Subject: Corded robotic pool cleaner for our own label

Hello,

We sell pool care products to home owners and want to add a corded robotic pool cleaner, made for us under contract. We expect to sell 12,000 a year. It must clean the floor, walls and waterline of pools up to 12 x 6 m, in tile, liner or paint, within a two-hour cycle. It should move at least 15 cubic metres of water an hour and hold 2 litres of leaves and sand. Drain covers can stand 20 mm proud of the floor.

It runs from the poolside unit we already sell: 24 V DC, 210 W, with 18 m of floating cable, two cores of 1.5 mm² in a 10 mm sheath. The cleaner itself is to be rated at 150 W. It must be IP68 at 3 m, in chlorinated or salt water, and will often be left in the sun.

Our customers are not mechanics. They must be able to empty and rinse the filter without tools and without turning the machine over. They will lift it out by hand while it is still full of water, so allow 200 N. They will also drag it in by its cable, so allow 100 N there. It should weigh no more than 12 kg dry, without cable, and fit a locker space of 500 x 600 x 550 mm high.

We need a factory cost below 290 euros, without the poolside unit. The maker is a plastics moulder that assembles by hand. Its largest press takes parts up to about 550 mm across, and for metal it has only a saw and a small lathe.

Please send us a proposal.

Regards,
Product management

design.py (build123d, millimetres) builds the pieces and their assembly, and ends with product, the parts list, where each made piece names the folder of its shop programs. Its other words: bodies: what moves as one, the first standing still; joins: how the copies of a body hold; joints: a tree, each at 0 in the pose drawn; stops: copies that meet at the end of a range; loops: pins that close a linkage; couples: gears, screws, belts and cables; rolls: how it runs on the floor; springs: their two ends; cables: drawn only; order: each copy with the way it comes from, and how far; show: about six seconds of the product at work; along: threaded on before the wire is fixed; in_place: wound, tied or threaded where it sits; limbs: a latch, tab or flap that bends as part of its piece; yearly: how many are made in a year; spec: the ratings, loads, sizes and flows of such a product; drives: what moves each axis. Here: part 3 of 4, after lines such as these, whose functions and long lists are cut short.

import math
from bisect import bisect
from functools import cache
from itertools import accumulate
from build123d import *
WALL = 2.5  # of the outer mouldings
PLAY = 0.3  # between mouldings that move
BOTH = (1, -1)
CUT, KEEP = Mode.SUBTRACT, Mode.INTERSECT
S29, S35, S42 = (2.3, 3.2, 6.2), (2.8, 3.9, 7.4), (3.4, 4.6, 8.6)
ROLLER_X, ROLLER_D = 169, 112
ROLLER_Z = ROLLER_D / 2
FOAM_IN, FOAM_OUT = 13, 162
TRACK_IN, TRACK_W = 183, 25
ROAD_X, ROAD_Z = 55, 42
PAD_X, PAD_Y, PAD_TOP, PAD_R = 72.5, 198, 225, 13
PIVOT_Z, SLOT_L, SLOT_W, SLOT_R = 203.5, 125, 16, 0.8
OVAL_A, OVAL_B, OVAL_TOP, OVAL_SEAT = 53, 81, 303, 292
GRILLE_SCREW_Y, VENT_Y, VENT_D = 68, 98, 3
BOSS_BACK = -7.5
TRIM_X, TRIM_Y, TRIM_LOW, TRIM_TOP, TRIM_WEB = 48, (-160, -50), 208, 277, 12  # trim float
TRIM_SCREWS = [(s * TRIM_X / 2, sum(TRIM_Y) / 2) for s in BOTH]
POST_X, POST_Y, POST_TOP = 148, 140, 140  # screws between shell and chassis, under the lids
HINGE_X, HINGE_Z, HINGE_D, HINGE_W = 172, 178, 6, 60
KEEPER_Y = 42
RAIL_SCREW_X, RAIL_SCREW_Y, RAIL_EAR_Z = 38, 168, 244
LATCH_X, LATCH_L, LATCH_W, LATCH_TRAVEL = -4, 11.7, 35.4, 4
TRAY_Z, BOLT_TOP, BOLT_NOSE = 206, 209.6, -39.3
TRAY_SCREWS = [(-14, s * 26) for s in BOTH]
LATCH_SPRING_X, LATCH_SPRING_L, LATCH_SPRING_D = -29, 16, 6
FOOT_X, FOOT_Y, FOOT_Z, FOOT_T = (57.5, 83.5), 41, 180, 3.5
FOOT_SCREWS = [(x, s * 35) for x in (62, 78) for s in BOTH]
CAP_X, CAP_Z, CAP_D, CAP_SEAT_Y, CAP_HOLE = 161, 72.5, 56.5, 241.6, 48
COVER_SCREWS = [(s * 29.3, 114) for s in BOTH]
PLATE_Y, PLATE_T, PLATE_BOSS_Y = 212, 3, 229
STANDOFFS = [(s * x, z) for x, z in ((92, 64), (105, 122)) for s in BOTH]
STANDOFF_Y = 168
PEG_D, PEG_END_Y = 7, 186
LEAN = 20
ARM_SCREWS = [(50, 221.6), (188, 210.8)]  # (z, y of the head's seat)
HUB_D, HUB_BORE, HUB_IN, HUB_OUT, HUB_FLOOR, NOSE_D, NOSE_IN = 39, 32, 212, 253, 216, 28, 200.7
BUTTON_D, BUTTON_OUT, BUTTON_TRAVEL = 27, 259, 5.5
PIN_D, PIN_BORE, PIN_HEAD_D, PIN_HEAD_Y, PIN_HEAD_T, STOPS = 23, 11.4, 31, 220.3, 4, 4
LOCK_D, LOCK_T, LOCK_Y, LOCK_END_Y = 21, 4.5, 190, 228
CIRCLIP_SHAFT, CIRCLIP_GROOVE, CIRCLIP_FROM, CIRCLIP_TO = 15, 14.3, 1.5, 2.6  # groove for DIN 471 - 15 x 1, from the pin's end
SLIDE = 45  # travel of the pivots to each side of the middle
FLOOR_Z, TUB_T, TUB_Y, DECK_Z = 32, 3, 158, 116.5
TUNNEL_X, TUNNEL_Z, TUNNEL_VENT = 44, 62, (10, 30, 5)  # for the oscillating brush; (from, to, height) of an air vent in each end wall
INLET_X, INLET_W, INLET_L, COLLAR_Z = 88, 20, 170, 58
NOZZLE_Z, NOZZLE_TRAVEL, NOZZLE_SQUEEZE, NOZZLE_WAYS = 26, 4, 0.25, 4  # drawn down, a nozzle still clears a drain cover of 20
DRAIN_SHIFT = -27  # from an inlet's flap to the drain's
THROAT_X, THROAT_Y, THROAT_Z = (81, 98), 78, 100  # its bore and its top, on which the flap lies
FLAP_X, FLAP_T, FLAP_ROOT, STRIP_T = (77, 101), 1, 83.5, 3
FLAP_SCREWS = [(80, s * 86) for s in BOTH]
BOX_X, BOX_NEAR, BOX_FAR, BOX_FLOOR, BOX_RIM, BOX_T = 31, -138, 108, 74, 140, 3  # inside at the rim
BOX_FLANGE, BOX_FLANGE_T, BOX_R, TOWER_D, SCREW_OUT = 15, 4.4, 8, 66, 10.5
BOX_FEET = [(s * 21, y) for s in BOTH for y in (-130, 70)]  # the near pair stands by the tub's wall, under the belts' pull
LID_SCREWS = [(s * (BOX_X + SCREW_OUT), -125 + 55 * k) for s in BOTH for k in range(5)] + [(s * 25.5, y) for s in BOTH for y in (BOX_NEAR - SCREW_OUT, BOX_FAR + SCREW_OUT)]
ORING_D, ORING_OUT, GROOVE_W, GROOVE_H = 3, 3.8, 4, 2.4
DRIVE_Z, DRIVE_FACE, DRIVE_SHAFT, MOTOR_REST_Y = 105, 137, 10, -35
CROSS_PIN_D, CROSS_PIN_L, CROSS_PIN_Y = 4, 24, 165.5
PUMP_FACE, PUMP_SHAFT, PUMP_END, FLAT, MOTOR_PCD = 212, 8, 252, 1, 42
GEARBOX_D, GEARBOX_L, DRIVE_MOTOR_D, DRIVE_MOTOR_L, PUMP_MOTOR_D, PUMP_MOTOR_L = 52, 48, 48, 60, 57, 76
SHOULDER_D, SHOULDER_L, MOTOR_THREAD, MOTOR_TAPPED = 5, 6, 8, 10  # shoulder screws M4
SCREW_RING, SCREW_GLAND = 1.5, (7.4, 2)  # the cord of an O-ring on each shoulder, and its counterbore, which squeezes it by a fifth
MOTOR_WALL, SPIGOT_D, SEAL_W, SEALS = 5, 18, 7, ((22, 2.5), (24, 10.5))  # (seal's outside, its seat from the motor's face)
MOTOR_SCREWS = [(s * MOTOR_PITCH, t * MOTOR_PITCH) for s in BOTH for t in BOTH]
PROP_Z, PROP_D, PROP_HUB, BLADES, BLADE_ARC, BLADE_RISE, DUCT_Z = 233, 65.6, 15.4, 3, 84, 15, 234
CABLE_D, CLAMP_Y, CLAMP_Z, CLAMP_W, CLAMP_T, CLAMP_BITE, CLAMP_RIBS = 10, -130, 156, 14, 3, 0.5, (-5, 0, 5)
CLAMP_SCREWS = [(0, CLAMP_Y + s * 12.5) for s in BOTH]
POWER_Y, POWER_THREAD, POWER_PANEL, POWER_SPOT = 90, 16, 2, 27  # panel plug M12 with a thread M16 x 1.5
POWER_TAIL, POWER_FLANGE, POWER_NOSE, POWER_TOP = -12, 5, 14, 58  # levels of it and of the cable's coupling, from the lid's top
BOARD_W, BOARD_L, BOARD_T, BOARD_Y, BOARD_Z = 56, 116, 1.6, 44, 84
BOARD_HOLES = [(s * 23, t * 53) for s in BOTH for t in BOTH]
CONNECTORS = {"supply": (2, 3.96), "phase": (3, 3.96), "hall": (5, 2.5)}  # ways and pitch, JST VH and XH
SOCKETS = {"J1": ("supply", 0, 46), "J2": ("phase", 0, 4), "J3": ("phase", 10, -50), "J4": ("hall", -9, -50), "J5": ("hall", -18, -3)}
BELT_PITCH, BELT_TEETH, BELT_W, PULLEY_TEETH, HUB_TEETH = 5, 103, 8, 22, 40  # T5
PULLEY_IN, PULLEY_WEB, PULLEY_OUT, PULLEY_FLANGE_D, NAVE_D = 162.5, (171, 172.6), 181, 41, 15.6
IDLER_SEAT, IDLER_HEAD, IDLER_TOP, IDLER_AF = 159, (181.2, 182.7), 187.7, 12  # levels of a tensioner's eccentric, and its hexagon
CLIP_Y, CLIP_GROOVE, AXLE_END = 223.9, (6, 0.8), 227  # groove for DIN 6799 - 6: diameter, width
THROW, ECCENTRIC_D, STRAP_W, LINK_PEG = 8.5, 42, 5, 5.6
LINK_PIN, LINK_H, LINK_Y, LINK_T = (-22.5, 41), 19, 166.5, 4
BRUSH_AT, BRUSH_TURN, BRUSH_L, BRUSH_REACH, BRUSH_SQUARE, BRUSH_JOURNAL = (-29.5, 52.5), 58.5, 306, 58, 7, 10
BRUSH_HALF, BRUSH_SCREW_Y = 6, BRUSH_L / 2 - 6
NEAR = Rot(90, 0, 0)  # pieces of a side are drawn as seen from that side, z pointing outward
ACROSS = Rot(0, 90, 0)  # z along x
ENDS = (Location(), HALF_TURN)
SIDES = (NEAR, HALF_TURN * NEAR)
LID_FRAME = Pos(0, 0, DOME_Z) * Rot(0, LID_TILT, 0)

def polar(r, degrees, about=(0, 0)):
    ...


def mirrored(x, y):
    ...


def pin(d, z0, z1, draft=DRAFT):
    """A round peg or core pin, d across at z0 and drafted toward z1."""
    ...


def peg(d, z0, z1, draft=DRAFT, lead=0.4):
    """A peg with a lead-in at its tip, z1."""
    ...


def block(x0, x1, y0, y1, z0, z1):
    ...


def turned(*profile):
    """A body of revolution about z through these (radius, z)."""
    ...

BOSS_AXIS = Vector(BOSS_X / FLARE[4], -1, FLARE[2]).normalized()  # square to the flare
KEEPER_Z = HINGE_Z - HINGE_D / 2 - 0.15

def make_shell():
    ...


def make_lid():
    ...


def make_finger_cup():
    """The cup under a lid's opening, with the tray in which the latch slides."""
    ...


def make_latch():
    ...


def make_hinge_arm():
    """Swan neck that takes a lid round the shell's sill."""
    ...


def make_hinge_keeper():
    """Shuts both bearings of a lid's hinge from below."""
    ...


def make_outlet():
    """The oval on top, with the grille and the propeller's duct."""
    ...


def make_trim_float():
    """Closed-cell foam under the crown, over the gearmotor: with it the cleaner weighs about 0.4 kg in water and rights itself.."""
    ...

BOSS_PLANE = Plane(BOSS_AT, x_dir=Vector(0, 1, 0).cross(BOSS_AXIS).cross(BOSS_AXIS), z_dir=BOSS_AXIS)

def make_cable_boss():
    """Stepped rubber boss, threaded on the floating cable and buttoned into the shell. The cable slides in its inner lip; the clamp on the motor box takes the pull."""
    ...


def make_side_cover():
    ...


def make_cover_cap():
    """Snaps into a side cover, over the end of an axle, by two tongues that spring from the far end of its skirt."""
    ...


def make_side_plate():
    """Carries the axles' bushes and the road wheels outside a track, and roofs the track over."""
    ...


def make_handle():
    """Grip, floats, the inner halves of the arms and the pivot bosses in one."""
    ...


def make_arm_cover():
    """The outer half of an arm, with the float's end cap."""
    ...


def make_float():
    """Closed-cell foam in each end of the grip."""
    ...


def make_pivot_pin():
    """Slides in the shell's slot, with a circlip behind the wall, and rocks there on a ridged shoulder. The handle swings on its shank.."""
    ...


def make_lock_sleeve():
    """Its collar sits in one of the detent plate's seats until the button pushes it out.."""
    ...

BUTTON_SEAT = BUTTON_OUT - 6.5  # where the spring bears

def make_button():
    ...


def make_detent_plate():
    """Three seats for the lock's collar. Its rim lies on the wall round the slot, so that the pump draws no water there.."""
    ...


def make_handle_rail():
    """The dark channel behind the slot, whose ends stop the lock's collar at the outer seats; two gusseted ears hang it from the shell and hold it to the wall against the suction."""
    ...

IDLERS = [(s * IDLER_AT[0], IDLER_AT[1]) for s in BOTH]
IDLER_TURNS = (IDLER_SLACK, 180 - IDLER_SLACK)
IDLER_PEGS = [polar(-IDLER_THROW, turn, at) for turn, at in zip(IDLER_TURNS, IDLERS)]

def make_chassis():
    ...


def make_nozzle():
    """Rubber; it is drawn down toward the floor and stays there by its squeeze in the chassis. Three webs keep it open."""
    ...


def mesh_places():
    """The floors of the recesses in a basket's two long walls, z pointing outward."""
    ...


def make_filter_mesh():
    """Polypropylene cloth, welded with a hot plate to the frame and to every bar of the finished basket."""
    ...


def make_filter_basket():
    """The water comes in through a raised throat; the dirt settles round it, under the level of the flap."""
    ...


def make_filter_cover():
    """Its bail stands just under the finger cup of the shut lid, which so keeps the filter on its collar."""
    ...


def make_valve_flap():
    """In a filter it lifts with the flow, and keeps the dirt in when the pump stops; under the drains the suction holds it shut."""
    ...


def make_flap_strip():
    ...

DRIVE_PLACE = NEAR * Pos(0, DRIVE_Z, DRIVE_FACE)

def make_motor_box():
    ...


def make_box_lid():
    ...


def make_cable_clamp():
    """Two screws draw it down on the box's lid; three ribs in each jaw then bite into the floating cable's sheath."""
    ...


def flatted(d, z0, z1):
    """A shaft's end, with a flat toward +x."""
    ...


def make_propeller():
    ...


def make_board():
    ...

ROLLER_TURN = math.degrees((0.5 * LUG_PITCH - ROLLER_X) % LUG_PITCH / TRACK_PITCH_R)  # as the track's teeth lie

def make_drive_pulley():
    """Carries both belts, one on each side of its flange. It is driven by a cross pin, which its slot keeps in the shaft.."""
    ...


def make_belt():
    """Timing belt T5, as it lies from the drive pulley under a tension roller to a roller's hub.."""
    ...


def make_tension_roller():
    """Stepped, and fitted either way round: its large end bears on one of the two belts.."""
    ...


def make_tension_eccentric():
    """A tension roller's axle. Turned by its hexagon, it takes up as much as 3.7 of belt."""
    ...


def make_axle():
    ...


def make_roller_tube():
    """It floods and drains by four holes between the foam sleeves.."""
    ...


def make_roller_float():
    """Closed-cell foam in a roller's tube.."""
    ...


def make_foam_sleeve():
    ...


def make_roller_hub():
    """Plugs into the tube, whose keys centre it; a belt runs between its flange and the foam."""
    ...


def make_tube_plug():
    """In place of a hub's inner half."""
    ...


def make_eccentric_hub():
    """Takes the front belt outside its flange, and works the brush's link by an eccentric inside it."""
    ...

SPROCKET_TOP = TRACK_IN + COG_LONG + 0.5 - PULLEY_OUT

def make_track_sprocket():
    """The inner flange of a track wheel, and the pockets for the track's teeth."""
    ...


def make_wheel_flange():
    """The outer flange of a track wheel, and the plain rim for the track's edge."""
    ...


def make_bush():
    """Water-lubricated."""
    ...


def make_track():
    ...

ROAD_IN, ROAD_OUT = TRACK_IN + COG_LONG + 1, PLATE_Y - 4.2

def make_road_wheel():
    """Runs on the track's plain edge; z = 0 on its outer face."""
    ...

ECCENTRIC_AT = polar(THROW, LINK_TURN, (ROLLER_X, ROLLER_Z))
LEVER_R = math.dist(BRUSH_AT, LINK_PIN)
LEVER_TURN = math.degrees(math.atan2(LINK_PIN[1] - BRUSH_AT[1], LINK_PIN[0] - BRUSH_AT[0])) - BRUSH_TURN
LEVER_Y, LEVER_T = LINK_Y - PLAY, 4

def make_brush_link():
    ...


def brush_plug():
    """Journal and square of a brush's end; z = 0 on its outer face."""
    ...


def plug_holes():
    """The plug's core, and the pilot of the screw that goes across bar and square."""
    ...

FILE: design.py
def make_brush_pivot():
    with BuildPart() as pivot:
        add(brush_plug())
        add(plug_holes(), mode=CUT)
    return pivot.part


def make_brush_rocker():
    with BuildPart() as rocker:
        with BuildSketch():
            with Locations(polar(LEVER_R / 2, LEVER_TURN)):
                SlotCenterToCenter(LEVER_R, 11, rotation=LEVER_TURN)
        extrude(amount=-LEVER_T, taper=1)
        add(brush_plug())
        add(plug_holes(), mode=CUT)
        add(Pos(*polar(LEVER_R, LEVER_TURN)) * pin(LINK_PEG + PLAY, 1, -LEVER_T - 1, 0), mode=CUT)
    return rocker.part


BAR_HALF = [(4, BRUSH_HALF), (BRUSH_HALF, 4), (BRUSH_HALF, -4), (5, -6), (5, -14), (1.6, -14), (1.6, -10.2), (2.9, -10.2), (2.9, -6)]
BAR_OUTLINE = BAR_HALF + [(-x, y) for x, y in BAR_HALF[::-1]]


def make_brush_bar():
    with BuildPart() as bar:
        with BuildSketch():
            Polygon(*BAR_OUTLINE[::-1], align=None)
            Rectangle(BRUSH_SQUARE, BRUSH_SQUARE, mode=CUT)
        extrude(amount=BRUSH_L / 2, both=True)
        add([Pos(0, 0, s * BRUSH_SCREW_Y) * ACROSS * pin(S29[1], -BRUSH_HALF - 1, BRUSH_HALF + 1, 0) for s in BOTH], mode=CUT)
    return bar.part


def make_brush_comb():
    """Silicone fingers on a spine that is drawn into the bar's slot. They are 5.5 longer than the way to the floor, and wipe it bent for half of each turn.."""
    half = [(3.1, -6), (3.1, -10.2), (1.55, -10.2), (1.55, -20), (0.9, -BRUSH_REACH)]
    with BuildPart() as comb:
        with BuildSketch():
            Polygon(*[(-x, y) for x, y in half], *half[::-1], align=None)
        extrude(amount=BRUSH_L / 2, both=True)
        with BuildSketch(Plane.YZ):
            with Locations((-BRUSH_REACH, 0)):
                with GridLocations(0, BRUSH_L / 30, 1, 29):
                    Rectangle(2 * (BRUSH_REACH - 22), 3)
        extrude(amount=5, both=True, mode=CUT)
    return comb.part


# ---------------------------------------------------------------- bought parts
def pan_screw(d, length, head_d, head_h, point):
    """A pan head screw with a cross recess; it bears on z = 0."""
    with BuildPart() as screw:
        add(turned((0, -length), (0.1 * d if point else 0.39 * d, -length), (d / 2, -length + (0.8 if point else 0.12) * d), (d / 2, 0), (head_d / 2, 0), (head_d / 2, 0.55 * head_h), (0.33 * head_d, head_h), (0, head_h)))
        with BuildSketch(Plane.XY.offset(head_h)):
            for turn in (0, 90):
                Rectangle(0.5 * head_d, 0.11 * head_d, rotation=turn)
        extrude(amount=-0.5 * head_h, mode=CUT)
    return screw.part


def tapping_screw(d, length):
    return pan_screw(d, length, 1.9 * d, 0.83 * d, True)


def ring(bore, outside, thick):
    with BuildPart() as washer:
        with BuildSketch():
            Circle(outside / 2)
            Circle(bore / 2, mode=CUT)
        extrude(amount=thick)
    return washer.part


def make_e_clip():
    with BuildPart() as clip:
        with BuildSketch():
            Circle(6)
            Circle(3, mode=CUT)
            Polygon((0, 2.63), (-7, 3.4), (-7, -3.4), (0, -2.63), align=None, mode=CUT)
        extrude(amount=0.7)
    return clip.part


def make_circlip():
    """DIN 471 - 15 x 1, as it sits in its groove."""
    r, back, lug, wide, gap = CIRCLIP_GROOVE / 2, 2.2, 3.6, 3.4, 3.3
    with BuildPart() as clip:
        with BuildSketch():
            with Locations((0, 0.2 * back)):
                Circle(r + 0.8 * back)
            Rectangle(gap + 2 * wide, r + lug + 1, align=(Align.CENTER, Align.MAX))
            Circle(r + lug, mode=KEEP)
            Circle(r, mode=CUT)
            Rectangle(gap, r + lug + 1, align=(Align.CENTER, Align.MAX), mode=CUT)
            with Locations(*[(s * (gap + wide) / 2, -8.4) for s in BOTH]):
                Circle(0.85, mode=CUT)
        extrude(amount=1)
    return clip.part


def shaft_seal(d, outside):
    r, h, w = d / 2, (outside - d) / 2, SEAL_W
    case = [(0.93, 0), (1, 0.1), (1, 0.9), (0.93, 1), (0.76, 1), (0.72, 0.95), (0.72, 0.28)]
    lip = [(0.3, 0.28), (0.25, 0.42), (0.3, 0.56), (0.3, 0.76), (0.36, 0.8), (0.36, 0.88), (0.3, 0.95), (0.23, 0.95), (0, 0.72), (0.205, 0.28), (0.22, 0)]
    return turned(*[(r + a * h, b * w) for a, b in case], *[(r + a * w, b * w) for a, b in lip])


def make_o_ring():
    """In the box's groove, which squeezes it by a fifth."""
    with BuildPart() as seal:
        with BuildLine() as path:
            x, y0, y1 = BOX_X + ORING_OUT, BOX_NEAR - ORING_OUT, BOX_FAR + ORING_OUT
            FilletPolyline((x, y0), (x, y1), (-x, y1), (-x, y0), radius=BOX_R + ORING_OUT, close=True)
        with BuildSketch(Plane.XZ):
            with Locations((x, 0)):
                Circle(ORING_D / 2)
        sweep(path=path.wire())
    return seal.part


def motor_case(profile, shaft):
    """A motor's outside: its face on z = 0, with a spigot and four holes M4."""
    with BuildPart() as case:
        add(turned((0, 2), (SPIGOT_D / 2 - 0.5, 2), (SPIGOT_D / 2 - 0.05, 1.5), (SPIGOT_D / 2 - 0.05, 0), *profile))
        add(pin(shaft + 0.06, 3, -20, 0), mode=CUT)
        add([Pos(*at) * pin(4, 0, -MOTOR_TAPPED, 0) for at in MOTOR_SCREWS], mode=CUT)
    return case.part


def make_gearmotor():
    a, b, end = GEARBOX_D / 2, DRIVE_MOTOR_D / 2, -GEARBOX_L - DRIVE_MOTOR_L
    return motor_case([(a - 1, 0), (a, -1), (a, -GEARBOX_L), (b, -GEARBOX_L), (b, end + 2), (b - 2, end), (0, end)], DRIVE_SHAFT)


def make_pump_motor():
    r, end = PUMP_MOTOR_D / 2, -PUMP_MOTOR_L
    return motor_case([(r - 1, 0), (r, -1), (r, -12), (r - 0.5, -12), (r - 0.5, end + 16), (r, end + 16), (r, end + 2), (r - 2, end), (0, end)], PUMP_SHAFT)


def make_gearmotor_shaft():
    end = PULLEY_OUT + 0.5 - DRIVE_FACE
    with BuildPart() as shaft:
        add(peg(DRIVE_SHAFT, -20, end, 0, lead=0.5))
        add([pin(4, end, end - 10, 0), Pos(0, 0, CROSS_PIN_Y - DRIVE_FACE) * ACROSS * pin(CROSS_PIN_D + 0.03, -DRIVE_SHAFT, DRIVE_SHAFT, 0)], mode=CUT)
    return shaft.part


def make_pump_shaft():
    shoulder, end = PROP_Z - PUMP_FACE, PUMP_END - PUMP_FACE
    with BuildPart() as shaft:
        add([pin(PUMP_SHAFT, -20, shoulder, 0), flatted(PUMP_SHAFT, shoulder, end)])
        add(pin(3, end, end - 10, 0), mode=CUT)
    return shaft.part


def make_cross_pin():
    r, c = CROSS_PIN_D / 2, 0.4
    return turned((0, 0), (r - c, 0), (r, c), (r, CROSS_PIN_L - c), (r - c, CROSS_PIN_L), (0, CROSS_PIN_L))


def make_shoulder_screw():
    """Its shoulder seats on z = 0."""
    r, top = SHOULDER_D / 2, SHOULDER_L + 4
    with BuildPart() as screw:
        add(turned((0, -MOTOR_THREAD), (1.6, -MOTOR_THREAD), (2, 0.4 - MOTOR_THREAD), (2, -2), (1.5, -2), (1.5, 0), (r - 0.15, 0), (r, 0.15), (r, SHOULDER_L), (4.5, SHOULDER_L), (4.5, top - 0.4), (4.1, top), (0, top)))
        add(hexagon(2.5, top - 2, top), mode=CUT)
    return screw.part


def make_screw_seal():
    with BuildPart() as seal:
        Torus((SHOULDER_D + SCREW_RING) / 2, SCREW_RING / 2)
    return seal.part


def hexagon(across, z0, z1):
    with BuildPart() as nut:
        with BuildSketch(Plane.XY.offset(z0)):
            RegularPolygon(across / 2, 6, major_radius=False)
        extrude(amount=z1 - z0)
    return nut.part


POWER_PINS = mirrored(2, 2)


def make_power_inlet():
    """Panel plug M12: pins in a keyed, threaded nose."""
    r = POWER_THREAD / 2
    with BuildPart() as inlet:
        add(turned((0, POWER_TAIL), (r - 0.7, POWER_TAIL), (r, POWER_TAIL + 0.7), (r, 1), (6, 1), (6, POWER_NOSE - 0.5), (5.5, POWER_NOSE), (0, POWER_NOSE)))
        add(hexagon(20, 1, POWER_FLANGE))
        add(flatted(9, POWER_FLANGE, POWER_NOSE + 1), mode=CUT)
        add([Pos(*at) * pin(1.5, POWER_FLANGE, POWER_NOSE - 2, 0) for at in POWER_PINS])
    return inlet.part


def make_inlet_nut():
    with BuildPart() as nut:
        add(hexagon(19, -3, 0))
        add(pin(POWER_THREAD, 1, -4, 0), mode=CUT)
    return nut.part


def make_cable_coupling():
    """On the floating cable's end; its ring is screwed onto the inlet."""
    low = POWER_FLANGE + 0.5
    with BuildPart() as coupling:
        add(turned((0, low), (10, low), (10, 19), (9.5, 19), (9.5, POWER_TOP - 10), (8.7, POWER_TOP - 10), (8, POWER_TOP), (0, POWER_TOP)))
        add(pin(12, 0, POWER_NOSE, 0) - flatted(8.8, 0, POWER_NOSE), mode=CUT)
        add([pin(CABLE_D, POWER_TOP, POWER_TOP - 12, 0), *[Pos(*at) * pin(1.55, 0, POWER_NOSE, 0) for at in POWER_PINS]], mode=CUT)
    return coupling.part


PLUG_TOP = 14  # over the board


def socket(kind):
    """A shrouded, keyed header; it stands on z = 0."""
    ways, pitch = CONNECTORS[kind]
    x, y = ways * pitch / 2 + 1.2, pitch / 2 + 1.9
    with BuildPart() as header:
        add(block(-x, x, -y, y, 0, 7))
        add([block(-x + 0.9, x - 0.9, -y + 0.9, y - 0.9, 2, 8), block(-1, 1, 0, y + 1, 3, 8)], mode=CUT)
        with GridLocations(pitch, 0, ways, 1):
            add(pin(1.6 if pitch > 3 else 0.85, -3.2, 6.5, 0))
    return header.part


def plug(kind):
    ways, pitch = CONNECTORS[kind]
    x, y = ways * pitch / 2 + 0.3, pitch / 2 + 1
    with BuildPart() as housing:
        add([block(-x, x, -y, y, 2, PLUG_TOP), block(-0.9, 0.9, 0, y + 0.9, 3.2, PLUG_TOP - 2)])
        with GridLocations(pitch, 0, ways, 1):
            add(pin(1.6 if pitch > 3 else 0.85, 1, 7, 0), mode=CUT)
    return housing.part


def make_latch_spring():
    return ring(LATCH_SPRING_D - 1, LATCH_SPRING_D, LATCH_SPRING_L)


BUTTON_SPRING_D, BUTTON_SPRING_WIRE, BUTTON_SPRING_L = 21.5, 1.3, BUTTON_SEAT - PIN_HEAD_Y


def make_button_spring():
    return ring(BUTTON_SPRING_D - 2 * BUTTON_SPRING_WIRE, BUTTON_SPRING_D, BUTTON_SPRING_L)


# ---------------------------------------------------------------- places
FLIP = Rot(180, 0, 0)
LIDS = [end * LID_FRAME for end in ENDS]
ROLLERS = [end * Pos(ROLLER_X, 0, ROLLER_Z) * Rot(0, -ROLLER_TURN, 0) for end in ENDS]
WHEELS = [roller * side for roller in ROLLERS for side in SIDES]  # front near, front far, rear far, rear near
PLATES = [side * Pos(0, 0, PLATE_Y) for side in SIDES]
ROAD_WHEELS = [side * Pos(s * ROAD_X, ROAD_Z) for side in SIDES for s in BOTH]
PIVOTS = [side * Pos(0, PIVOT_Z) for side in SIDES]
HANDLE = Pos(0, 0, PIVOT_Z) * Rot(0, -LEAN, 0)
PUMP_PLACE = Pos(0, 0, PUMP_FACE)
BOARD_PLACE = Pos(0, BOARD_Y, BOARD_Z)
BRUSH = Pos(BRUSH_AT[0], 0, BRUSH_AT[1]) * Rot(0, -BRUSH_TURN, 0)
VALVES = [end * place for place in (Pos(0, 0, THROAT_Z), Pos(DRAIN_SHIFT, 0, FLOOR_Z) * FLIP) for end in ENDS]  # two inlets, two drains
BELT_Y = (PULLEY_WEB[1] + 0.2, PULLEY_WEB[0] - 0.2)
MOTOR_SEATS = [place * Pos(*at) for place in (DRIVE_PLACE, PUMP_PLACE) for at in MOTOR_SCREWS]
POWER_PLACE = Pos(0, POWER_Y, BOX_RIM + BOX_T)


def sockets(kind):
    return [BOARD_PLACE * Pos(x, y, BOARD_T) for k, x, y in SOCKETS.values() if k == kind]

if __name__ == "__main__":
    lid, cup, latch, latch_spring, hinge_arm, keeper = make_lid(), make_finger_cup(), make_latch(), make_latch_spring(), make_hinge_arm(), make_hinge_keeper()
    cover, cap, plate, bush, road_wheel, track = make_side_cover(), make_cover_cap(), make_side_plate(), make_bush(), make_road_wheel(), make_track()
    arm_cover, grip_float, pivot_pin, sleeve, button = make_arm_cover(), make_float(), make_pivot_pin(), make_lock_sleeve(), make_button()
    button_spring, detent_plate, rail, roller_float = make_button_spring(), make_detent_plate(), make_handle_rail(), make_roller_float()
    nozzle, basket, mesh, filter_cover, flap, strip = make_nozzle(), make_filter_basket(), make_filter_mesh(), make_filter_cover(), make_valve_flap(), make_flap_strip()
    axle, tube, foam, hub, sprocket, wheel_flange = make_axle(), make_roller_tube(), make_foam_sleeve(), make_roller_hub(), make_track_sprocket(), make_wheel_flange()
    belt, idler, eccentric, clip, circlip = make_belt(), make_tension_roller(), make_tension_eccentric(), make_e_clip(), make_circlip()
    screw_29x95, screw_29x13, screw_35x13, screw_35x16 = tapping_screw(2.9, 9.5), tapping_screw(2.9, 13), tapping_screw(3.5, 13), tapping_screw(3.5, 16)
    screw_35x25, screw_42x13, screw_42x19 = tapping_screw(3.5, 25), tapping_screw(4.2, 13), tapping_screw(4.2, 19)
    screw_m4, screw_m3, shoulder_screw, screw_seal = pan_screw(4, 10, 8, 3.1, False), pan_screw(3, 10, 5.6, 2.4, False), make_shoulder_screw(), make_screw_seal()
    washer_3, washer_4, large_washer, washer_8, washer_5 = ring(3.2, 7, 0.5), ring(4.3, 9, 0.8), ring(4.3, 12, 1), ring(8.4, 16, 1), ring(5.3, 10, 1)
    phase_socket, phase_plug, hall_socket, hall_plug = socket("phase"), plug("phase"), socket("hall"), plug("hall")
    assembly = Compound(children=[
        Location() * make_chassis(),  # Chassis-1
        Location() * make_shell(),  # Shell-1
        Location() * make_outlet(),  # Outlet-1
        *[Pos(0, s * GRILLE_SCREW_Y, OVAL_SEAT + WALL) * screw_35x13 for s in BOTH],  # Outlet screw
        *[Pos(x, y, POST_TOP + 3) * screw_42x19 for x, y in mirrored(POST_X, POST_Y)],  # Shell screw
        BOSS_PLANE.location * make_cable_boss(),  # Cable boss-1
        Location() * make_trim_float(),  # Trim float-1
        *[Pos(*at, TRIM_TOP - TRIM_WEB) * FLIP * large_washer for at in TRIM_SCREWS],  # Trim washer
        *[Pos(*at, TRIM_TOP - TRIM_WEB - 1) * FLIP * screw_42x13 for at in TRIM_SCREWS],  # Trim screw
        *[place * lid for place in LIDS],  # Lid
        *[place * cup for place in LIDS],  # Finger cup
        *[place * latch for place in LIDS],  # Latch
        *[place * Pos(LATCH_SPRING_X, 0, TRAY_Z + LATCH_SPRING_D / 2 + 0.1) * Rot(0, 90, 0) * latch_spring for place in LIDS],  # Latch spring
        *[place * Pos(*at, TRAY_Z - WALL) * FLIP * screw_29x95 for place in LIDS for at in TRAY_SCREWS],  # Cup screw
        *[place * hinge_arm for place in LIDS],  # Hinge arm
        *[place * Pos(*at, FOOT_Z - FOOT_T - 0.03) * FLIP * screw_29x95 for place in LIDS for at in FOOT_SCREWS],  # Hinge screw
        *[end * Pos(HINGE_X, 0, KEEPER_Z) * keeper for end in ENDS],  # Hinge keeper
        *[Pos(x, y, KEEPER_Z - 3) * FLIP * screw_29x13 for x, y in mirrored(HINGE_X, KEEPER_Y)],  # Keeper screw
        HANDLE * make_handle(),  # Handle-1
        *[HANDLE * end * arm_cover for end in ENDS],  # Arm cover
        *[HANDLE * end * grip_float for end in ENDS],  # Float
        *[HANDLE * end * Pos(0, y, z) * NEAR * screw_35x25 for end in ENDS for z, y in ARM_SCREWS],  # Arm screw
        *[place * Pos(0, 0, LOCK_Y) * pivot_pin for place in PIVOTS],  # Pivot pin
        *[place * Pos(0, 0, LOCK_Y + CIRCLIP_FROM + 0.05) * circlip for place in PIVOTS],  # Pivot circlip
        *[place * Pos(0, 0, LOCK_Y) * sleeve for place in PIVOTS],  # Lock sleeve
        *[place * Pos(0, 0, LOCK_END_Y) * button for place in PIVOTS],  # Button
        *[place * Pos(0, 0, PIN_HEAD_Y) * button_spring for place in PIVOTS],  # Button spring
        *[place * Pos(0, 0, LOCK_END_Y - 3) * FLIP * screw_35x16 for place in PIVOTS],  # Button screw
        *[place * Pos(0, 0, LOCK_Y) * detent_plate for place in PIVOTS],  # Detent plate
        *[place * Pos(0, 0, LOCK_Y) * rail for place in PIVOTS],  # Handle rail
        *[Pos(x, y, RAIL_EAR_Z - 3.04) * FLIP * screw_35x16 for x, y in mirrored(RAIL_SCREW_X, RAIL_SCREW_Y)],  # Rail screw
        *[place * plate for place in PLATES],  # Side plate
        *[side * Pos(*at, STANDOFF_Y + 3) * screw_42x13 for side in SIDES for at in STANDOFFS],  # Plate screw
        *[place * Pos(s * ROLLER_X, ROLLER_Z) * bush for place in PLATES for s in BOTH],  # Bush
        *[place * cover for place in PLATES],  # Side cover
        *[side * Pos(*at, PLATE_BOSS_Y + WALL) * screw_35x13 for side in SIDES for at in COVER_SCREWS],  # Cover screw
        *[side * Pos(s * CAP_X, CAP_Z, CAP_SEAT_Y) * cap for side in SIDES for s in BOTH],  # Cover cap
        *[place * NEAR * axle for place in ROLLERS],  # Axle
        *[place * NEAR * tube for place in ROLLERS],  # Roller tube
        *[place * NEAR * roller_float for place in ROLLERS],  # Roller float
        *[place * Pos(0, 0, FOAM_IN) * foam for place in WHEELS],  # Foam sleeve
        *[place * Pos(0, 0, PULLEY_IN) * hub for place in WHEELS[1:]],  # Roller hub
        WHEELS[0] * Pos(0, 0, PULLEY_IN) * make_tube_plug(),  # Tube plug-1
        WHEELS[0] * Pos(0, 0, PULLEY_IN) * make_eccentric_hub(),  # Eccentric hub-1
        *[place * Pos(0, 0, PULLEY_OUT) * sprocket for place in WHEELS],  # Track sprocket
        *[place * Pos(0, 0, PULLEY_OUT + SPROCKET_TOP) * wheel_flange for place in WHEELS],  # Wheel flange
        *[place * Pos(0, 0, CLIP_Y - 0.95) * washer_8 for place in WHEELS],  # Axle washer
        *[place * Pos(0, 0, CLIP_Y + 0.05) * Rot(0, 0, -90) * clip for place in WHEELS],  # Axle clip
        *[side * Pos(0, ROLLER_Z, TRACK_IN) * track for side in SIDES],  # Track
        *[place * Pos(0, 0, ROAD_OUT) * road_wheel for place in ROAD_WHEELS],  # Road wheel
        *[place * Pos(0, 0, PEG_END_Y) * FLIP * washer_4 for place in ROAD_WHEELS],  # Wheel washer
        *[place * Pos(0, 0, PEG_END_Y - 0.8) * FLIP * screw_35x13 for place in ROAD_WHEELS],  # Wheel screw
        BRUSH * NEAR * make_brush_bar(),  # Brush bar-1
        BRUSH * NEAR * make_brush_comb(),  # Brush comb-1
        BRUSH * SIDES[0] * Pos(0, 0, LEVER_Y) * make_brush_rocker(),  # Brush rocker-1
        BRUSH * SIDES[1] * Pos(0, 0, LEVER_Y) * make_brush_pivot(),  # Brush pivot-1
        *[BRUSH * Pos(-BRUSH_HALF, s * BRUSH_SCREW_Y) * ACROSS * FLIP * screw_29x95 for s in BOTH],  # Brush screw
        NEAR * Pos(*LINK_PIN, LINK_Y) * make_brush_link(),  # Brush link-1
        NEAR * Pos(*LINK_PIN, LEVER_Y - LEVER_T - PLAY) * FLIP * washer_3,  # Link washer-1
        NEAR * Pos(*LINK_PIN, LEVER_Y - LEVER_T - PLAY - 0.5) * FLIP * tapping_screw(2.9, 6.5),  # Link screw-1
        *[end * Pos(INLET_X, 0, NOZZLE_Z) * nozzle for end in ENDS],  # Nozzle
        *[end * basket for end in ENDS],  # Filter basket
        *[end * place * mesh for end in ENDS for place in mesh_places()],  # Filter mesh
        *[end * filter_cover for end in ENDS],  # Filter cover
        *[place * flap for place in VALVES],  # Valve flap
        *[place * Pos(FLAP_SCREWS[0][0], 0, FLAP_T) * strip for place in VALVES],  # Flap strip
        *[place * Pos(*at, FLAP_T + STRIP_T) * screw_29x13 for place in VALVES for at in FLAP_SCREWS],  # Flap screw
        Location() * make_motor_box(),  # Motor box-1
        *[Pos(*at, TUNNEL_Z) * FLIP * screw_42x13 for at in BOX_FEET],  # Box screw
        Pos(0, 0, BOX_RIM - GROOVE_H / 2) * make_o_ring(),  # Box seal-1
        Location() * make_box_lid(),  # Box lid-1
        *[Pos(*at, BOX_RIM + BOX_T) * screw_35x16 for at in LID_SCREWS],  # Lid screw
        Pos(0, CLAMP_Y, CLAMP_Z) * make_cable_clamp(),  # Cable clamp-1
        *[Pos(*at, CLAMP_Z + CLAMP_T) * screw_42x13 for at in CLAMP_SCREWS],  # Clamp screw
        DRIVE_PLACE * make_gearmotor(),  # Gearmotor-1
        DRIVE_PLACE * make_gearmotor_shaft(),  # Gearmotor shaft-1
        DRIVE_PLACE * Pos(0, 0, SEALS[0][1]) * shaft_seal(DRIVE_SHAFT, SEALS[0][0]),  # Inner drive seal-1
        DRIVE_PLACE * Pos(0, 0, SEALS[1][1]) * shaft_seal(DRIVE_SHAFT, SEALS[1][0]),  # Outer drive seal-1
        PUMP_PLACE * make_pump_motor(),  # Pump motor-1
        PUMP_PLACE * make_pump_shaft(),  # Pump shaft-1
        PUMP_PLACE * Pos(0, 0, SEALS[0][1]) * shaft_seal(PUMP_SHAFT, SEALS[0][0]),  # Inner pump seal-1
        PUMP_PLACE * Pos(0, 0, SEALS[1][1]) * shaft_seal(PUMP_SHAFT, SEALS[1][0]),  # Outer pump seal-1
        *[place * Pos(0, 0, MOTOR_WALL - SCREW_GLAND[1] + SCREW_RING / 2) * screw_seal for place in MOTOR_SEATS],  # Screw seal
        *[place * Pos(0, 0, MOTOR_WALL) * washer_5 for place in MOTOR_SEATS],  # Motor washer
        *[place * shoulder_screw for place in MOTOR_SEATS],  # Motor screw
        Pos(0, 0, PROP_Z) * make_propeller(),  # Propeller-1
        Pos(0, 0, PUMP_END + 3) * screw_m3,  # Propeller screw-1
        NEAR * Pos(-CROSS_PIN_L / 2, DRIVE_Z, CROSS_PIN_Y) * ACROSS * make_cross_pin(),  # Cross pin-1
        NEAR * Pos(0, DRIVE_Z, PULLEY_IN) * make_drive_pulley(),  # Drive pulley-1
        NEAR * Pos(0, DRIVE_Z, PULLEY_OUT + 0.5) * large_washer,  # Pulley washer-1
        NEAR * Pos(0, DRIVE_Z, PULLEY_OUT + 1.5) * screw_m4,  # Pulley screw-1
        NEAR * Pos(0, 0, BELT_Y[0]) * belt,  # Drive belt-1
        NEAR * Pos(0, 0, BELT_Y[1]) * Rot(0, 180, 0) * belt,  # Drive belt-2
        NEAR * Pos(*IDLERS[0], PULLEY_IN) * idler,  # Tension roller-1
        NEAR * Pos(*IDLERS[1], PULLEY_OUT) * FLIP * idler,  # Tension roller-2
        *[NEAR * Pos(*at, IDLER_SEAT) * Rot(0, 0, turn) * eccentric for at, turn in zip(IDLER_PEGS, IDLER_TURNS)],  # Tension eccentric
        *[NEAR * Pos(*at, IDLER_TOP) * screw_42x19 for at in IDLER_PEGS],  # Tension screw
        BOARD_PLACE * make_board(),  # Control board-1
        *[BOARD_PLACE * Pos(*at, BOARD_T) * screw_29x95 for at in BOARD_HOLES],  # Board screw
        sockets("supply")[0] * socket("supply"),  # Supply socket-1
        sockets("supply")[0] * plug("supply"),  # Supply plug-1
        *[place * phase_socket for place in sockets("phase")],  # Phase socket
        *[place * phase_plug for place in sockets("phase")],  # Phase plug
        *[place * hall_socket for place in sockets("hall")],  # Hall socket
        *[place * hall_plug for place in sockets("hall")],  # Hall plug
        POWER_PLACE * make_power_inlet(),  # Power inlet-1
        POWER_PLACE * ring(POWER_THREAD + 0.2, 20, 1.2),  # Inlet seal-1
        POWER_PLACE * Pos(0, 0, -POWER_PANEL) * make_inlet_nut(),  # Inlet nut-1
        POWER_PLACE * make_cable_coupling(),  # Cable coupling-1
    ])


# ---------------------------------------------------------------- the product
NAVY, SKY, GREY, DARK, WHITE, BLACK = "#1b2080 plastic", "#0ba3d9 plastic", "#5d6670 plastic", "#23384d plastic", "#e6e4dc plastic", "#1d1f22 plastic"
MADE = {
    "ASA": {NAVY: ["Shell", "Lid", "Arm cover", "Button"], SKY: ["Outlet", "Handle", "Side cover", "Cover cap"], WHITE: ["Finger cup"]},
    "PP-GF30": {DARK: ["Chassis", "Side plate", "Handle rail", "Hinge keeper", "Tension eccentric"], BLACK: ["Motor box", "Box lid", "Cable clamp", "Propeller"]},
    "PP": {WHITE: ["Filter basket", "Filter cover", "Flap strip"]},
    "acetal (POM)": {SKY: ["Latch", "Road wheel"], DARK: ["Hinge arm", "Detent plate", "Lock sleeve", "Brush link", "Brush rocker", "Brush pivot"],
                     GREY: ["Pivot pin", "Roller hub", "Eccentric hub", "Tube plug", "Track sprocket", "Wheel flange"], WHITE: ["Bush", "Drive pulley", "Tension roller"]},
    "PVC": {GREY: ["Roller tube", "Brush bar"]},
    "rubber EPDM": {"#3d434b rubber": ["Track", "Nozzle"], "#1b2080 rubber": ["Cable boss"]},
    "silicone": {"#3d434b rubber": ["Brush comb", "Valve flap"]},
    "foam": {"#454c55 rubber": ["Foam sleeve"], WHITE: ["Float", "Trim float", "Roller float"]},  # PVA on the rollers, closed-cell PE of 150 kg/m3 in the floats
    "fabric": {WHITE: ["Filter mesh"]},
    "stainless steel 316": {"stainless steel": ["Axle", "Latch spring", "Button spring"]},
    "FR4": {"green plastic": ["Control board"]},
}
STANDARD = {  # all in stainless A4; the metric screws have a locking patch
    "TAPPING 2.9x6.5": ["Link screw"], "TAPPING 2.9x9.5": ["Cup screw", "Hinge screw", "Board screw", "Brush screw"], "TAPPING 2.9x13": ["Keeper screw", "Flap screw"],
    "TAPPING 3.5x13": ["Outlet screw", "Cover screw", "Wheel screw"], "TAPPING 3.5x16": ["Button screw", "Rail screw", "Lid screw"], "TAPPING 3.5x25": ["Arm screw"],
    "TAPPING 4.2x13": ["Plate screw", "Box screw", "Trim screw", "Clamp screw"], "TAPPING 4.2x19": ["Shell screw", "Tension screw"], "ISO7045 M4x10": ["Pulley screw"], "ISO7045 M3x10": ["Propeller screw"],
    "ISO7089 M3": ["Link washer"], "ISO7089 M4": ["Wheel washer"], "ISO7089 M5": ["Motor washer"], "ISO2338 4x24": ["Cross pin"], "DIN6799 6": ["Axle clip"],
}
GEARMOTOR = "brushless planetary gear motor 52 mm, 24 V 40 W, 36 to 1, 100 rpm, 2.5 N m, Hall sensors, cross-drilled stainless shaft"
PUMP_MOTOR = "brushless motor 57 mm, 24 V 110 W, 2800 rpm, 0.3 N m, Hall sensors, stainless shaft"
INLET = "panel plug M12 power, T-coded, 4 pins, 63 V 12 A, IP68, stainless, thread M16 x 1.5, with sealing ring and locknut"


def unit(name, material, finish, grams, **more):
    return {"bought": name, "material": material, "finish": finish, "grams": grams, **more}


def tapped(d, pitch, spots, top, deep):
    return [{"male": False, "d": d, "pitch": pitch, "from": [*at, top], "to": [*at, top - deep]} for at in spots]


def copies(name, *numbers):
    return [f"{name}-{k}" for k in numbers]


def first(name, count):
    return copies(name, *range(1, count + 1))


def spot(place, *at):
    return [round(v, 3) for v in (place * Pos(*at)).position]


def way(place, *along):
    return [round(a - b, 4) for a, b in zip((place * Pos(*along)).position, place.position)]


def put(names, along=(0, 0, 1), travel=40):
    return {"put": [names] if isinstance(names, str) else names, "from": list(along), "travel": travel}


def hinge(name, at, axis=(0, 1, 0), on="frame", **more):
    return {"name": name, "type": "hinge", "on": on, "moves": name, "at": list(at), "axis": list(axis), **more}


def slide(name, at, axis, low, high, on="frame", **more):
    return {"name": name, "type": "slide", "on": on, "moves": name, "at": list(at), "axis": list(axis), "range": [low, high], **more}


DOWN = (0, 0, -1)
END_NAMES, SIDE_NAMES = ((1, "front"), (2, "rear")), ((1, "near"), (2, "far"))
OUT = {1: (0, -1, 0), 2: (0, 1, 0)}  # outward on each side
IN = {1: OUT[2], 2: OUT[1]}
WHEEL_SIDE = {1: 1, 2: 2, 3: 2, 4: 1}
WHEEL_PARTS = ("Foam sleeve", "Track sprocket", "Wheel flange", "Axle washer", "Axle clip")
TUBE_ENDS = {1: "Tube plug-1", 2: "Roller hub-1", 3: "Roller hub-2", 4: "Roller hub-3"}
LID_OPEN = 90
PRESSED = {"near button": BUTTON_TRAVEL, "far button": BUTTON_TRAVEL}
PLUG_Z, PUMP_BACK = BOARD_Z + BOARD_T + PLUG_TOP, PUMP_FACE - PUMP_MOTOR_L
FORE, AFT, FAR_WAY, NEAR_WAY = (1, 0, 0), (-1, 0, 0), (0, 1, 0), (0, -1, 0)
GEARMOTOR_BACK = GEARBOX_L + DRIVE_MOTOR_L - DRIVE_FACE


def pair(k):
    return 2 * k - 1, 2 * k


def four(k):
    return range(4 * k - 3, 4 * k + 1)


def cable(d, finish, *points):
    return {"d": d, "finish": finish, "through": [["frame", list(at), list(heading)] for at, heading in points]}


def lead(d, socket_name, *points):
    _, x, y = SOCKETS[socket_name]
    return cable(d, "black rubber", *points, ((x, BOARD_Y + y, PLUG_Z), DOWN))


def lid_steps(k):
    up, under = way(LIDS[k - 1], 0, 0, 1), way(LIDS[k - 1], 0, 0, -1)
    return [put(f"Lid-{k}", up), put(f"Latch-{k}", under), put(f"Latch spring-{k}", under), put(f"Finger cup-{k}", under), put(copies("Cup screw", *pair(k)), under, 15),
            put(f"Hinge arm-{k}", DOWN, 120), put(copies("Hinge screw", *four(k)), under, 15), put(f"Hinge keeper-{k}", DOWN, 90), put(copies("Keeper screw", *pair(k)), DOWN, 20)]


def pivot_steps(k):
    return [put(f"Pivot pin-{k}", OUT[k], 70), put(f"Pivot circlip-{k}", IN[k], 15), put(f"Lock sleeve-{k}", IN[k], 50), put(f"Button spring-{k}", OUT[k], 45),
            put(f"Button-{k}", OUT[k], 45), put(f"Button screw-{k}", IN[k], 60), put(f"Detent plate-{k}", IN[k]), put(f"Handle rail-{k}", IN[k])]


def roller_steps(k):
    ends = [(n, OUT[WHEEL_SIDE[n]]) for n in pair(k)]
    steps = [{"put": [f"Roller tube-{k}"]}, put(f"Roller float-{k}", OUT[1], 330), *[put(f"Foam sleeve-{n}", out, 160) for n, out in ends], *[put(TUBE_ENDS[n], out, 30) for n, out in ends], put(f"Axle-{k}", OUT[1], 430)]
    return [{"group": f"roller {k}", "steps": steps + [put(f"Track sprocket-{n}", out, 60) for n, out in ends if n > 1]}, put(f"@roller {k}", DOWN, 120)]


def side_steps(k):
    wheels = [n for n, side in WHEEL_SIDE.items() if side == k]
    plate = [{"put": [f"Side plate-{k}"]}, *[put(copies(name, *pair(k)), IN[k], far) for name, far in (("Bush", 20), ("Road wheel", 40), ("Wheel washer", 25), ("Wheel screw", 35))]]
    return [put(f"Track-{k}", OUT[k], 60), put(copies("Wheel flange", *wheels), OUT[k]), {"group": f"plate {k}", "steps": plate}, put(f"@plate {k}", OUT[k], 80),
            put(copies("Plate screw", *four(k)), OUT[k], 70), put(copies("Axle washer", *wheels), OUT[k], 10),
            *[put(f"Axle clip-{n}", way(WHEELS[n - 1], 0, -1, 0), 15) for n in wheels]]


def cover_steps(k):
    return [put(f"Side cover-{k}", OUT[k]), put(copies("Cover screw", *pair(k)), OUT[k], 30), put(copies("Cover cap", *pair(k)), OUT[k], 15)]


product = {
    "name": "Robotic pool cleaner",
    "yearly": 12000,
    "pieces": {
        **{name: {"folder": name.lower().replace(" ", "_"), "material": material, "finish": finish} for material, finishes in MADE.items() for finish, names in finishes.items() for name in names},
        **{name: {"bought": size, "finish": "stainless steel", "material": "stainless steel 316"} for size, names in STANDARD.items() for name in names},
        "Gearmotor": unit(GEARMOTOR, "steel and aluminium", "black paint", 1100, threads=tapped(4, 0.7, MOTOR_SCREWS, 0, MOTOR_TAPPED)),
        "Gearmotor shaft": unit(GEARMOTOR, "stainless steel 316", "stainless steel", 40, threads=tapped(4, 0.7, [(0, 0)], PULLEY_OUT + 0.5 - DRIVE_FACE, 10)),
        "Pump motor": unit(PUMP_MOTOR, "steel and aluminium", "black paint", 950, threads=tapped(4, 0.7, MOTOR_SCREWS, 0, MOTOR_TAPPED)),
        "Pump shaft": unit(PUMP_MOTOR, "stainless steel 316", "stainless steel", 25, threads=tapped(3, 0.5, [(0, 0)], PUMP_END - PUMP_FACE, 10)),
        **{f"{which} {motor} seal": unit(f"radial lip seal {d} x {outside} x {SEAL_W}, NBR, stainless spring", "rubber NBR", "black rubber", 5)
           for motor, d in (("drive", DRIVE_SHAFT), ("pump", PUMP_SHAFT)) for which, (outside, _) in zip(("Inner", "Outer"), SEALS)},
        "Box seal": unit("O-ring 196 x 3, EPDM", "rubber EPDM", "black rubber", 5),
        "Screw seal": {"bought": "ORING 5x1.5", "material": "rubber EPDM", "finish": "black rubber"},
        "Motor screw": unit("shoulder screw 5 x 6, M4, A4", "stainless steel 316", "stainless steel", 3.4, threads=[{"male": True, "d": 4, "pitch": 0.7, "from": [0, 0, -2], "to": [0, 0, -MOTOR_THREAD]}]),
        **dict.fromkeys(("Pulley washer", "Trim washer"), unit("large washer ISO 7093 M4, A4", "stainless steel 316", "stainless steel", 0.8)),
        "Pivot circlip": unit("shaft circlip DIN 471 15 x 1, groove 14.3 x 1.1, A4", "stainless steel 316", "stainless steel", 0.7, flexible=True),
        "Axle washer": unit("shim ring 8.4 x 16 x 1, A4", "stainless steel 316", "stainless steel", 1.2),
        "Drive belt": unit(f"timing belt T5, {BELT_W} wide, endless, {BELT_TEETH * BELT_PITCH} long, {BELT_TEETH} teeth, aramid cords", "rubber", "#c9a15a rubber", 9, flexible=True),
        "Power inlet": unit(INLET, "stainless steel 316", "stainless steel", 22, threads=[{"male": True, "d": POWER_THREAD, "pitch": 1.5, "from": [0, 0, 1], "to": [0, 0, POWER_TAIL]},
                                                                                       {"male": True, "d": 12, "pitch": 1, "from": [0, 0, POWER_FLANGE], "to": [0, 0, POWER_NOSE]}]),
        "Inlet seal": unit(INLET, "rubber EPDM", "black rubber", 0.2),
        "Inlet nut": unit(INLET, "stainless steel 316", "stainless steel", 2.7, threads=tapped(POWER_THREAD, 1.5, [(0, 0)], 0, 3)),
        "Cable coupling": unit("cable socket M12 power, T-coded, 4 contacts, 63 V 12 A, IP68, screw ring, for a cable of 8 to 10 mm", "PA6", BLACK, 24, threads=tapped(12, 1, [(0, 0)], POWER_NOSE, 8.5)),
        **{f"{kind.capitalize()} {part}": unit(f"JST {'VH 10 A' if pitch > 3 else 'XH 3 A'} {ways}-way keyed {part}", "PA6", WHITE, 1.5) for kind, (ways, pitch) in CONNECTORS.items() for part in ("socket", "plug")},
    },
    "bodies": {
        "frame": ["Chassis-1"],
        "drive": ["Gearmotor shaft-1", "Cross pin-1", "Drive pulley-1", "Pulley washer-1", "Pulley screw-1"],
        "pump": ["Pump shaft-1", "Propeller-1", "Propeller screw-1"],
        **{f"{end} roller": [f"Axle-{k}", f"Roller tube-{k}", f"Roller float-{k}", *[TUBE_ENDS[n] for n in pair(k)], *[c for name in WHEEL_PARTS for c in copies(name, *pair(k))], *more]
           for (k, end), more in zip(END_NAMES, (["Eccentric hub-1"], []))},
        **{f"{end} tensioner": [f"Tension roller-{k}"] for k, end in END_NAMES},
        **{f"road wheel {k}": [f"Road wheel-{k}"] for k in WHEEL_SIDE},
        "brush": ["Brush bar-1", "Brush comb-1", "Brush rocker-1", "Brush pivot-1", *first("Brush screw", 2)],
        "brush link": ["Brush link-1", "Link washer-1", "Link screw-1"],
        **{f"{side} slide": [f"Pivot pin-{k}", f"Pivot circlip-{k}", f"Button spring-{k}"] for k, side in SIDE_NAMES},
        **{f"{side} button": [f"Button-{k}", f"Lock sleeve-{k}", f"Button screw-{k}"] for k, side in SIDE_NAMES},
        "handle": ["Handle-1", *first("Arm cover", 2), *first("Float", 2), *first("Arm screw", 4)],
        **{f"{end} lid": [f"Lid-{k}", f"Finger cup-{k}", f"Hinge arm-{k}", f"Latch spring-{k}", *copies("Cup screw", *pair(k)), *copies("Hinge screw", *four(k))] for k, end in END_NAMES},
        **{f"{end} latch": [f"Latch-{k}"] for k, end in END_NAMES},
        **{f"{end} filter": [f"Filter basket-{k}", f"Filter cover-{k}", f"Valve flap-{k}", f"Flap strip-{k}", *copies("Filter mesh", *pair(k)), *copies("Flap screw", *pair(k))] for k, end in END_NAMES},
        **{f"{end} nozzle": [f"Nozzle-{k}"] for k, end in END_NAMES},
    },
    "joins": [
        ["Cable boss-1", "Shell-1", "snap"],
        *[[f"Cover cap-{n}", f"Side cover-{k}", "snap"] for k in (1, 2) for n in pair(k)],
        *[[f"Pivot circlip-{k}", f"Pivot pin-{k}", "snap"] for k in (1, 2)],
        *[[f"Bush-{n}", f"Side plate-{k}", "snap"] for k in (1, 2) for n in pair(k)],
        *[[f"Foam sleeve-{n}", f"Roller tube-{k}", "glue"] for k in (1, 2) for n in pair(k)],
        *[[f"Filter mesh-{n}", f"Filter basket-{k}", "weld"] for k in (1, 2) for n in pair(k)],
        *[[f"Filter cover-{k}", f"Filter basket-{k}", "snap"] for k in (1, 2)],
        *[[f"{which} {motor} seal-1", seat, "press"] for motor, seat in (("drive", "Motor box-1"), ("pump", "Box lid-1")) for which in ("Inner", "Outer")],
        ["Brush comb-1", "Brush bar-1", "press"],  # its spine lies in a T-slot, between the chassis' walls
        # the plugs are pushed home and latch in their sockets
        *[join for kind, k in (("Supply", 1), ("Phase", 1), ("Phase", 2), ("Hall", 1), ("Hall", 2)) for join in ([f"{kind} socket-{k}", "Control board-1", "solder"], [f"{kind} plug-{k}", f"{kind} socket-{k}", "press"])],
    ],
    "joints": [
        hinge("drive", (0, -DRIVE_FACE, DRIVE_Z)),
        hinge("pump", (0, 0, PUMP_FACE), (0, 0, 1)),
        *[hinge(f"{end} roller", spot(ROLLERS[k - 1], 0, 0, 0)) for k, end in END_NAMES],
        *[hinge(f"{end} tensioner", spot(NEAR, *IDLERS[k - 1], PULLEY_WEB[0])) for k, end in END_NAMES],
        *[hinge(f"road wheel {k}", spot(place, 0, 0, ROAD_IN)) for k, place in enumerate(ROAD_WHEELS, 1)],
        hinge("brush link", spot(NEAR, *ECCENTRIC_AT, LINK_Y + LINK_T / 2), on="front roller"),
        hinge("brush", spot(BRUSH, 0, 0, 0)),
        *[slide(f"{side} slide", spot(PIVOTS[k - 1], 0, 0, PAD_Y), (1, 0, 0), -SLIDE, SLIDE, after=PRESSED, holds_by=[f"Lock sleeve-{k}", f"Detent plate-{k}"]) for k, side in SIDE_NAMES],
        *[slide(f"{side} button", spot(PIVOTS[k - 1], 0, 0, HUB_IN), IN[k], 0, BUTTON_TRAVEL, on=f"{side} slide") for k, side in SIDE_NAMES],
        hinge("handle", spot(PIVOTS[0], 0, 0, HUB_IN), on="near slide", range=[0, 2 * LEAN], holds_by="hand"),
        *[hinge(f"{end} lid", spot(ENDS[k - 1], HINGE_X, 0, HINGE_Z), way(ENDS[k - 1], 0, 1, 0), range=[0, LID_OPEN], after={f"{end} latch": LATCH_TRAVEL}, holds_by=[f"Latch-{k}", "Shell-1"]) for k, end in END_NAMES],
        *[slide(f"{end} latch", spot(LIDS[k - 1], LATCH_X, 0, BOLT_TOP), way(LIDS[k - 1], 1, 0, 0), 0, LATCH_TRAVEL, on=f"{end} lid") for k, end in END_NAMES],
        # a filter is lifted out by hand; in use the shut lid keeps it down
        *[slide(f"{end} filter", spot(ENDS[k - 1], INLET_X, 0, COLLAR_Z), (0, 0, 1), 0, 270, comes_out=True, holds_by="hand", after={f"{end} latch": LATCH_TRAVEL, f"{end} lid": LID_OPEN, "handle": 2 * LEAN * (k - 1)}) for k, end in END_NAMES],
        *[slide(f"{end} nozzle", spot(ENDS[k - 1], INLET_X, 0, FLOOR_Z), DOWN, 0, NOZZLE_TRAVEL, holds_by=[f"Nozzle-{k}", "Chassis-1"]) for k, end in END_NAMES],
    ],
    "stops": [
        *[{"joint": "handle", "at": at, "between": ["Handle-1", "Pivot pin-1"]} for at in (0, 2 * LEAN)],
        *[{"joint": f"{side} slide", "at": s * SLIDE, "between": [f"Lock sleeve-{k}", f"Handle rail-{k}"]} for k, side in SIDE_NAMES for s in BOTH],
        *[{"joint": f"{side} button", "at": at, "between": between} for k, side in SIDE_NAMES for at, between in ((0, [f"Lock sleeve-{k}", f"Pivot pin-{k}"]), (BUTTON_TRAVEL, [f"Button-{k}", f"Pivot pin-{k}"]))],
        *[{"joint": f"{end} lid", "at": at, "between": [f"{name}-{k}", "Shell-1"]} for k, end in END_NAMES for at, name in ((0, "Lid"), (LID_OPEN, "Hinge arm"))],
        *[{"joint": f"{end} latch", "at": at, "between": [f"Latch-{k}", f"Lid-{k}"]} for k, end in END_NAMES for at in (0, LATCH_TRAVEL)],
        *[{"joint": f"{end} filter", "at": 0, "between": [f"Filter basket-{k}", "Chassis-1"]} for k, end in END_NAMES],
        *[{"joint": f"{end} nozzle", "at": at, "between": [f"Nozzle-{k}", other]} for k, end in END_NAMES for at, other in ((0, f"Filter basket-{k}"), (NOZZLE_TRAVEL, "Chassis-1"))],
    ],
    "loops": [
        {"between": ["brush link", "brush"], "at": spot(NEAR, *LINK_PIN, LEVER_Y - LEVER_T / 2), "axis": [0, 1, 0]},
        {"between": ["handle", "far slide"], "at": spot(PIVOTS[1], 0, 0, HUB_IN), "axis": [0, 1, 0]},
    ],
    "couples": [
        {"follows": "front roller", "drive": "drive", "between": ["Eccentric hub-1", "Drive pulley-1"], "belt": "Drive belt-1"},
        {"follows": "rear roller", "drive": "drive", "between": ["Roller hub-3", "Drive pulley-1"], "belt": "Drive belt-2"},
        *[{"follows": f"{end} tensioner", "drive": "drive", "between": [f"Tension roller-{k}", "Drive pulley-1"], "belt": f"Drive belt-{k}", "crossed": True} for k, end in END_NAMES],
        *[{"follows": f"road wheel {k}", "drive": f"{end} roller", "between": [f"Road wheel-{k}", f"Track sprocket-{n}"], "belt": f"Track-{WHEEL_SIDE[n]}"}
          for k, (end, n) in enumerate((("front", 1), ("rear", 4), ("rear", 3), ("front", 2)), 1)],
    ],
    "rolls": {"along": [1, 0, 0], "wheels": [[f"{end} roller", *copies("Foam sleeve", *pair(k))] for k, end in END_NAMES], "driven_by": "front roller"},
    "drives": [
        {"joint": "drive", "by": ["Gearmotor-1", "Gearmotor shaft-1"], "rated": 2.5, "peak": 3.5, "speed": 600},
        {"joint": "pump", "by": ["Pump motor-1", "Pump shaft-1"], "rated": 0.3, "peak": 0.4, "speed": 16800},
    ],
    "limbs": [{"name": name, "of": f"Valve flap-{k}", "box": [[FLAP_ROOT, -110, -1], [FLAP_X[1] + 1, 110, 2]], "at": spot(place, FLAP_ROOT, 0, FLAP_T), "axis": way(place, 0, -1, 0), "range": [0, 60]}
              for k, (name, place) in enumerate(zip(("front flap", "rear flap", "front drain", "rear drain"), VALVES), 1)],
    "springs": [
        *[{"copy": f"Latch spring-{k}", "from": [f"{end} latch", spot(LIDS[k - 1], LATCH_SPRING_X, 0, TRAY_Z + 3.1)], "to": [f"{end} lid", spot(LIDS[k - 1], LATCH_SPRING_X + LATCH_SPRING_L, 0, TRAY_Z + 3.1)]} for k, end in END_NAMES],
        *[{"copy": f"Button spring-{k}", "from": [f"{side} slide", spot(PIVOTS[k - 1], 0, 0, PIN_HEAD_Y)], "to": [f"{side} button", spot(PIVOTS[k - 1], 0, 0, BUTTON_SEAT)]} for k, side in SIDE_NAMES],
    ],

    # Supply: the poolside unit (210 W, with the on/off switch that cuts both drives) gives 24 V DC, 8.7 A at most, through 18 m of floating cable, 2 x 1.5 mm2 in a foamed sheath, which drops 2.7 V.
    # The cable slides through the rubber boss, is anchored in the clamp on the motor box and ends in a keyed, screwed coupling; the inlet's lead, 2 x 1.5 mm2, runs to J1.
    # 24 V, 4.6 A (peak 6), fuse 6.3 A: three MOSFET half bridges with shunts, J2 and the phase lead, 3 x 1 mm2, to the pump motor; its Hall sensors come back to J5.
    # 24 V, 1.7 A (held to 2.4 by a shunt and comparator), fuse 2.5 A: bridge DRV8313, J3 and the phase lead, 3 x 0.5 mm2, to the gearmotor; its Hall sensors come back to J4.
    # 5 V, 0.1 A from a step-down module on that fuse for the Hall sensors; 3.3 V, 0.05 A from it for the controller and the gyro, which also senses walls by tilt. No brakes.
    # The three leads from the box's lid lie in loops, so that they are plugged in with the lid held 100 over the box.
    "cables": [
        cable(CABLE_D, "#8a8f96 rubber", *[(spot(BOSS_PLANE.location, 0, 0, z), -BOSS_AXIS) for z in (60, BOSS_BACK)],
              ((-95, -150, 158), (0.9, 0.4, 0)), ((-CLAMP_W, CLAMP_Y, CLAMP_Z), FORE), ((CLAMP_W, CLAMP_Y, CLAMP_Z), FORE), ((50, -94, 157), FAR_WAY), ((50, -10, 180), (0, 0.85, 0.5)),
              ((22, 61, 237), (-0.6, 0.8, 0)), (spot(POWER_PLACE, 0, 0, POWER_TOP), DOWN)),
        lead(4, "J1", (spot(POWER_PLACE, 0, 0, POWER_TAIL), DOWN), ((9, 70, 113), (0.3, -1, -0.2)), ((14, 36, 105), NEAR_WAY), ((0, 22, 105), AFT), ((-14, 36, 105), FAR_WAY), ((-5, 73, 115), (0.25, 1, 0))),
        lead(4, "J3", ((10, GEARMOTOR_BACK, DRIVE_Z + 15), FAR_WAY)),
        lead(3, "J4", ((-9, GEARMOTOR_BACK, DRIVE_Z + 15), FAR_WAY)),
        lead(4.5, "J2", ((23, 6, PUMP_BACK), DOWN), ((23, 22, 120), FAR_WAY), ((23, 50, 120), FAR_WAY), ((-1, 74, 121), AFT), ((-26, 50, 120), NEAR_WAY), ((-27, 30, 118), NEAR_WAY), ((-13, 16, 116), FORE), ((1, 31, 115.5), FAR_WAY)),
        lead(3, "J5", ((10, -14, PUMP_BACK), DOWN), ((11, -3, 125), FAR_WAY), ((12, 64, 128), FAR_WAY), ((-3, 79, 128), AFT), ((-18, 64, 124), (0, -0.9, -0.4))),
    ],
    "order": [
        {"put": ["Chassis-1"]},
        {"group": "motor box", "steps": [
            {"put": ["Motor box-1"]}, put("Inner drive seal-1", OUT[1], 25), put("Outer drive seal-1", OUT[1], 15),
            {"put": ["Gearmotor-1", "Gearmotor shaft-1"], "path": [[0, 48, 0], [0, 0, 70]]},
            *[put(first(name, 4), OUT[1], 30) for name in ("Screw seal", "Motor washer", "Motor screw")],
            {"group": "board", "steps": [{"put": ["Control board-1"]}, put(["Supply socket-1", *first("Phase socket", 2), *first("Hall socket", 2)], travel=10)]},
            put("@board", travel=70), put(first("Board screw", 4), travel=70), put("Box seal-1", travel=10),
            {"group": "pump", "steps": [
                {"put": ["Box lid-1"]}, put("Inner pump seal-1", travel=25), put("Outer pump seal-1", travel=15), put(["Pump motor-1", "Pump shaft-1"], DOWN, 125),
                *[put(copies(name, *four(2)), travel=30) for name in ("Screw seal", "Motor washer", "Motor screw")], put(["Power inlet-1", "Inlet seal-1"], travel=20), put("Inlet nut-1", DOWN, 15)]},
            put(["Supply plug-1", *first("Phase plug", 2), *first("Hall plug", 2)], travel=60),
            put("@pump", travel=100), put(first("Lid screw", len(LID_SCREWS)), travel=25), put("Propeller-1", travel=25), put("Propeller screw-1", travel=15)]},
        {"put": ["@motor box"], "path": [[0, 27, 0], [0, 0, 110]]},
        put(first("Box screw", 4), DOWN, 45),
        {"group": "brush", "steps": [{"put": ["Brush bar-1"]}, put("Brush comb-1", OUT[1], BRUSH_L + 5)]},
        put("@brush", DOWN), put("Brush pivot-1", OUT[2]),
        put(copies("Valve flap", 3, 4), DOWN, 15), put(copies("Flap strip", 3, 4), DOWN, 15), put(copies("Flap screw", *four(2)), DOWN, 20),
        put(first("Nozzle", 2), travel=140),
        *[step for k in (1, 2) for step in (
            {"group": f"filter {k}", "steps": [
                {"put": [f"Filter basket-{k}"]}, *[put(f"Filter mesh-{n}", way(ENDS[k - 1] * place, 0, 0, 1), 10) for n, place in zip(pair(k), mesh_places())],
                put(f"Valve flap-{k}", travel=150), put(f"Flap strip-{k}", travel=150), put(copies("Flap screw", *pair(k)), travel=160), put(f"Filter cover-{k}", travel=15)]},
            put(f"@filter {k}", travel=130))],
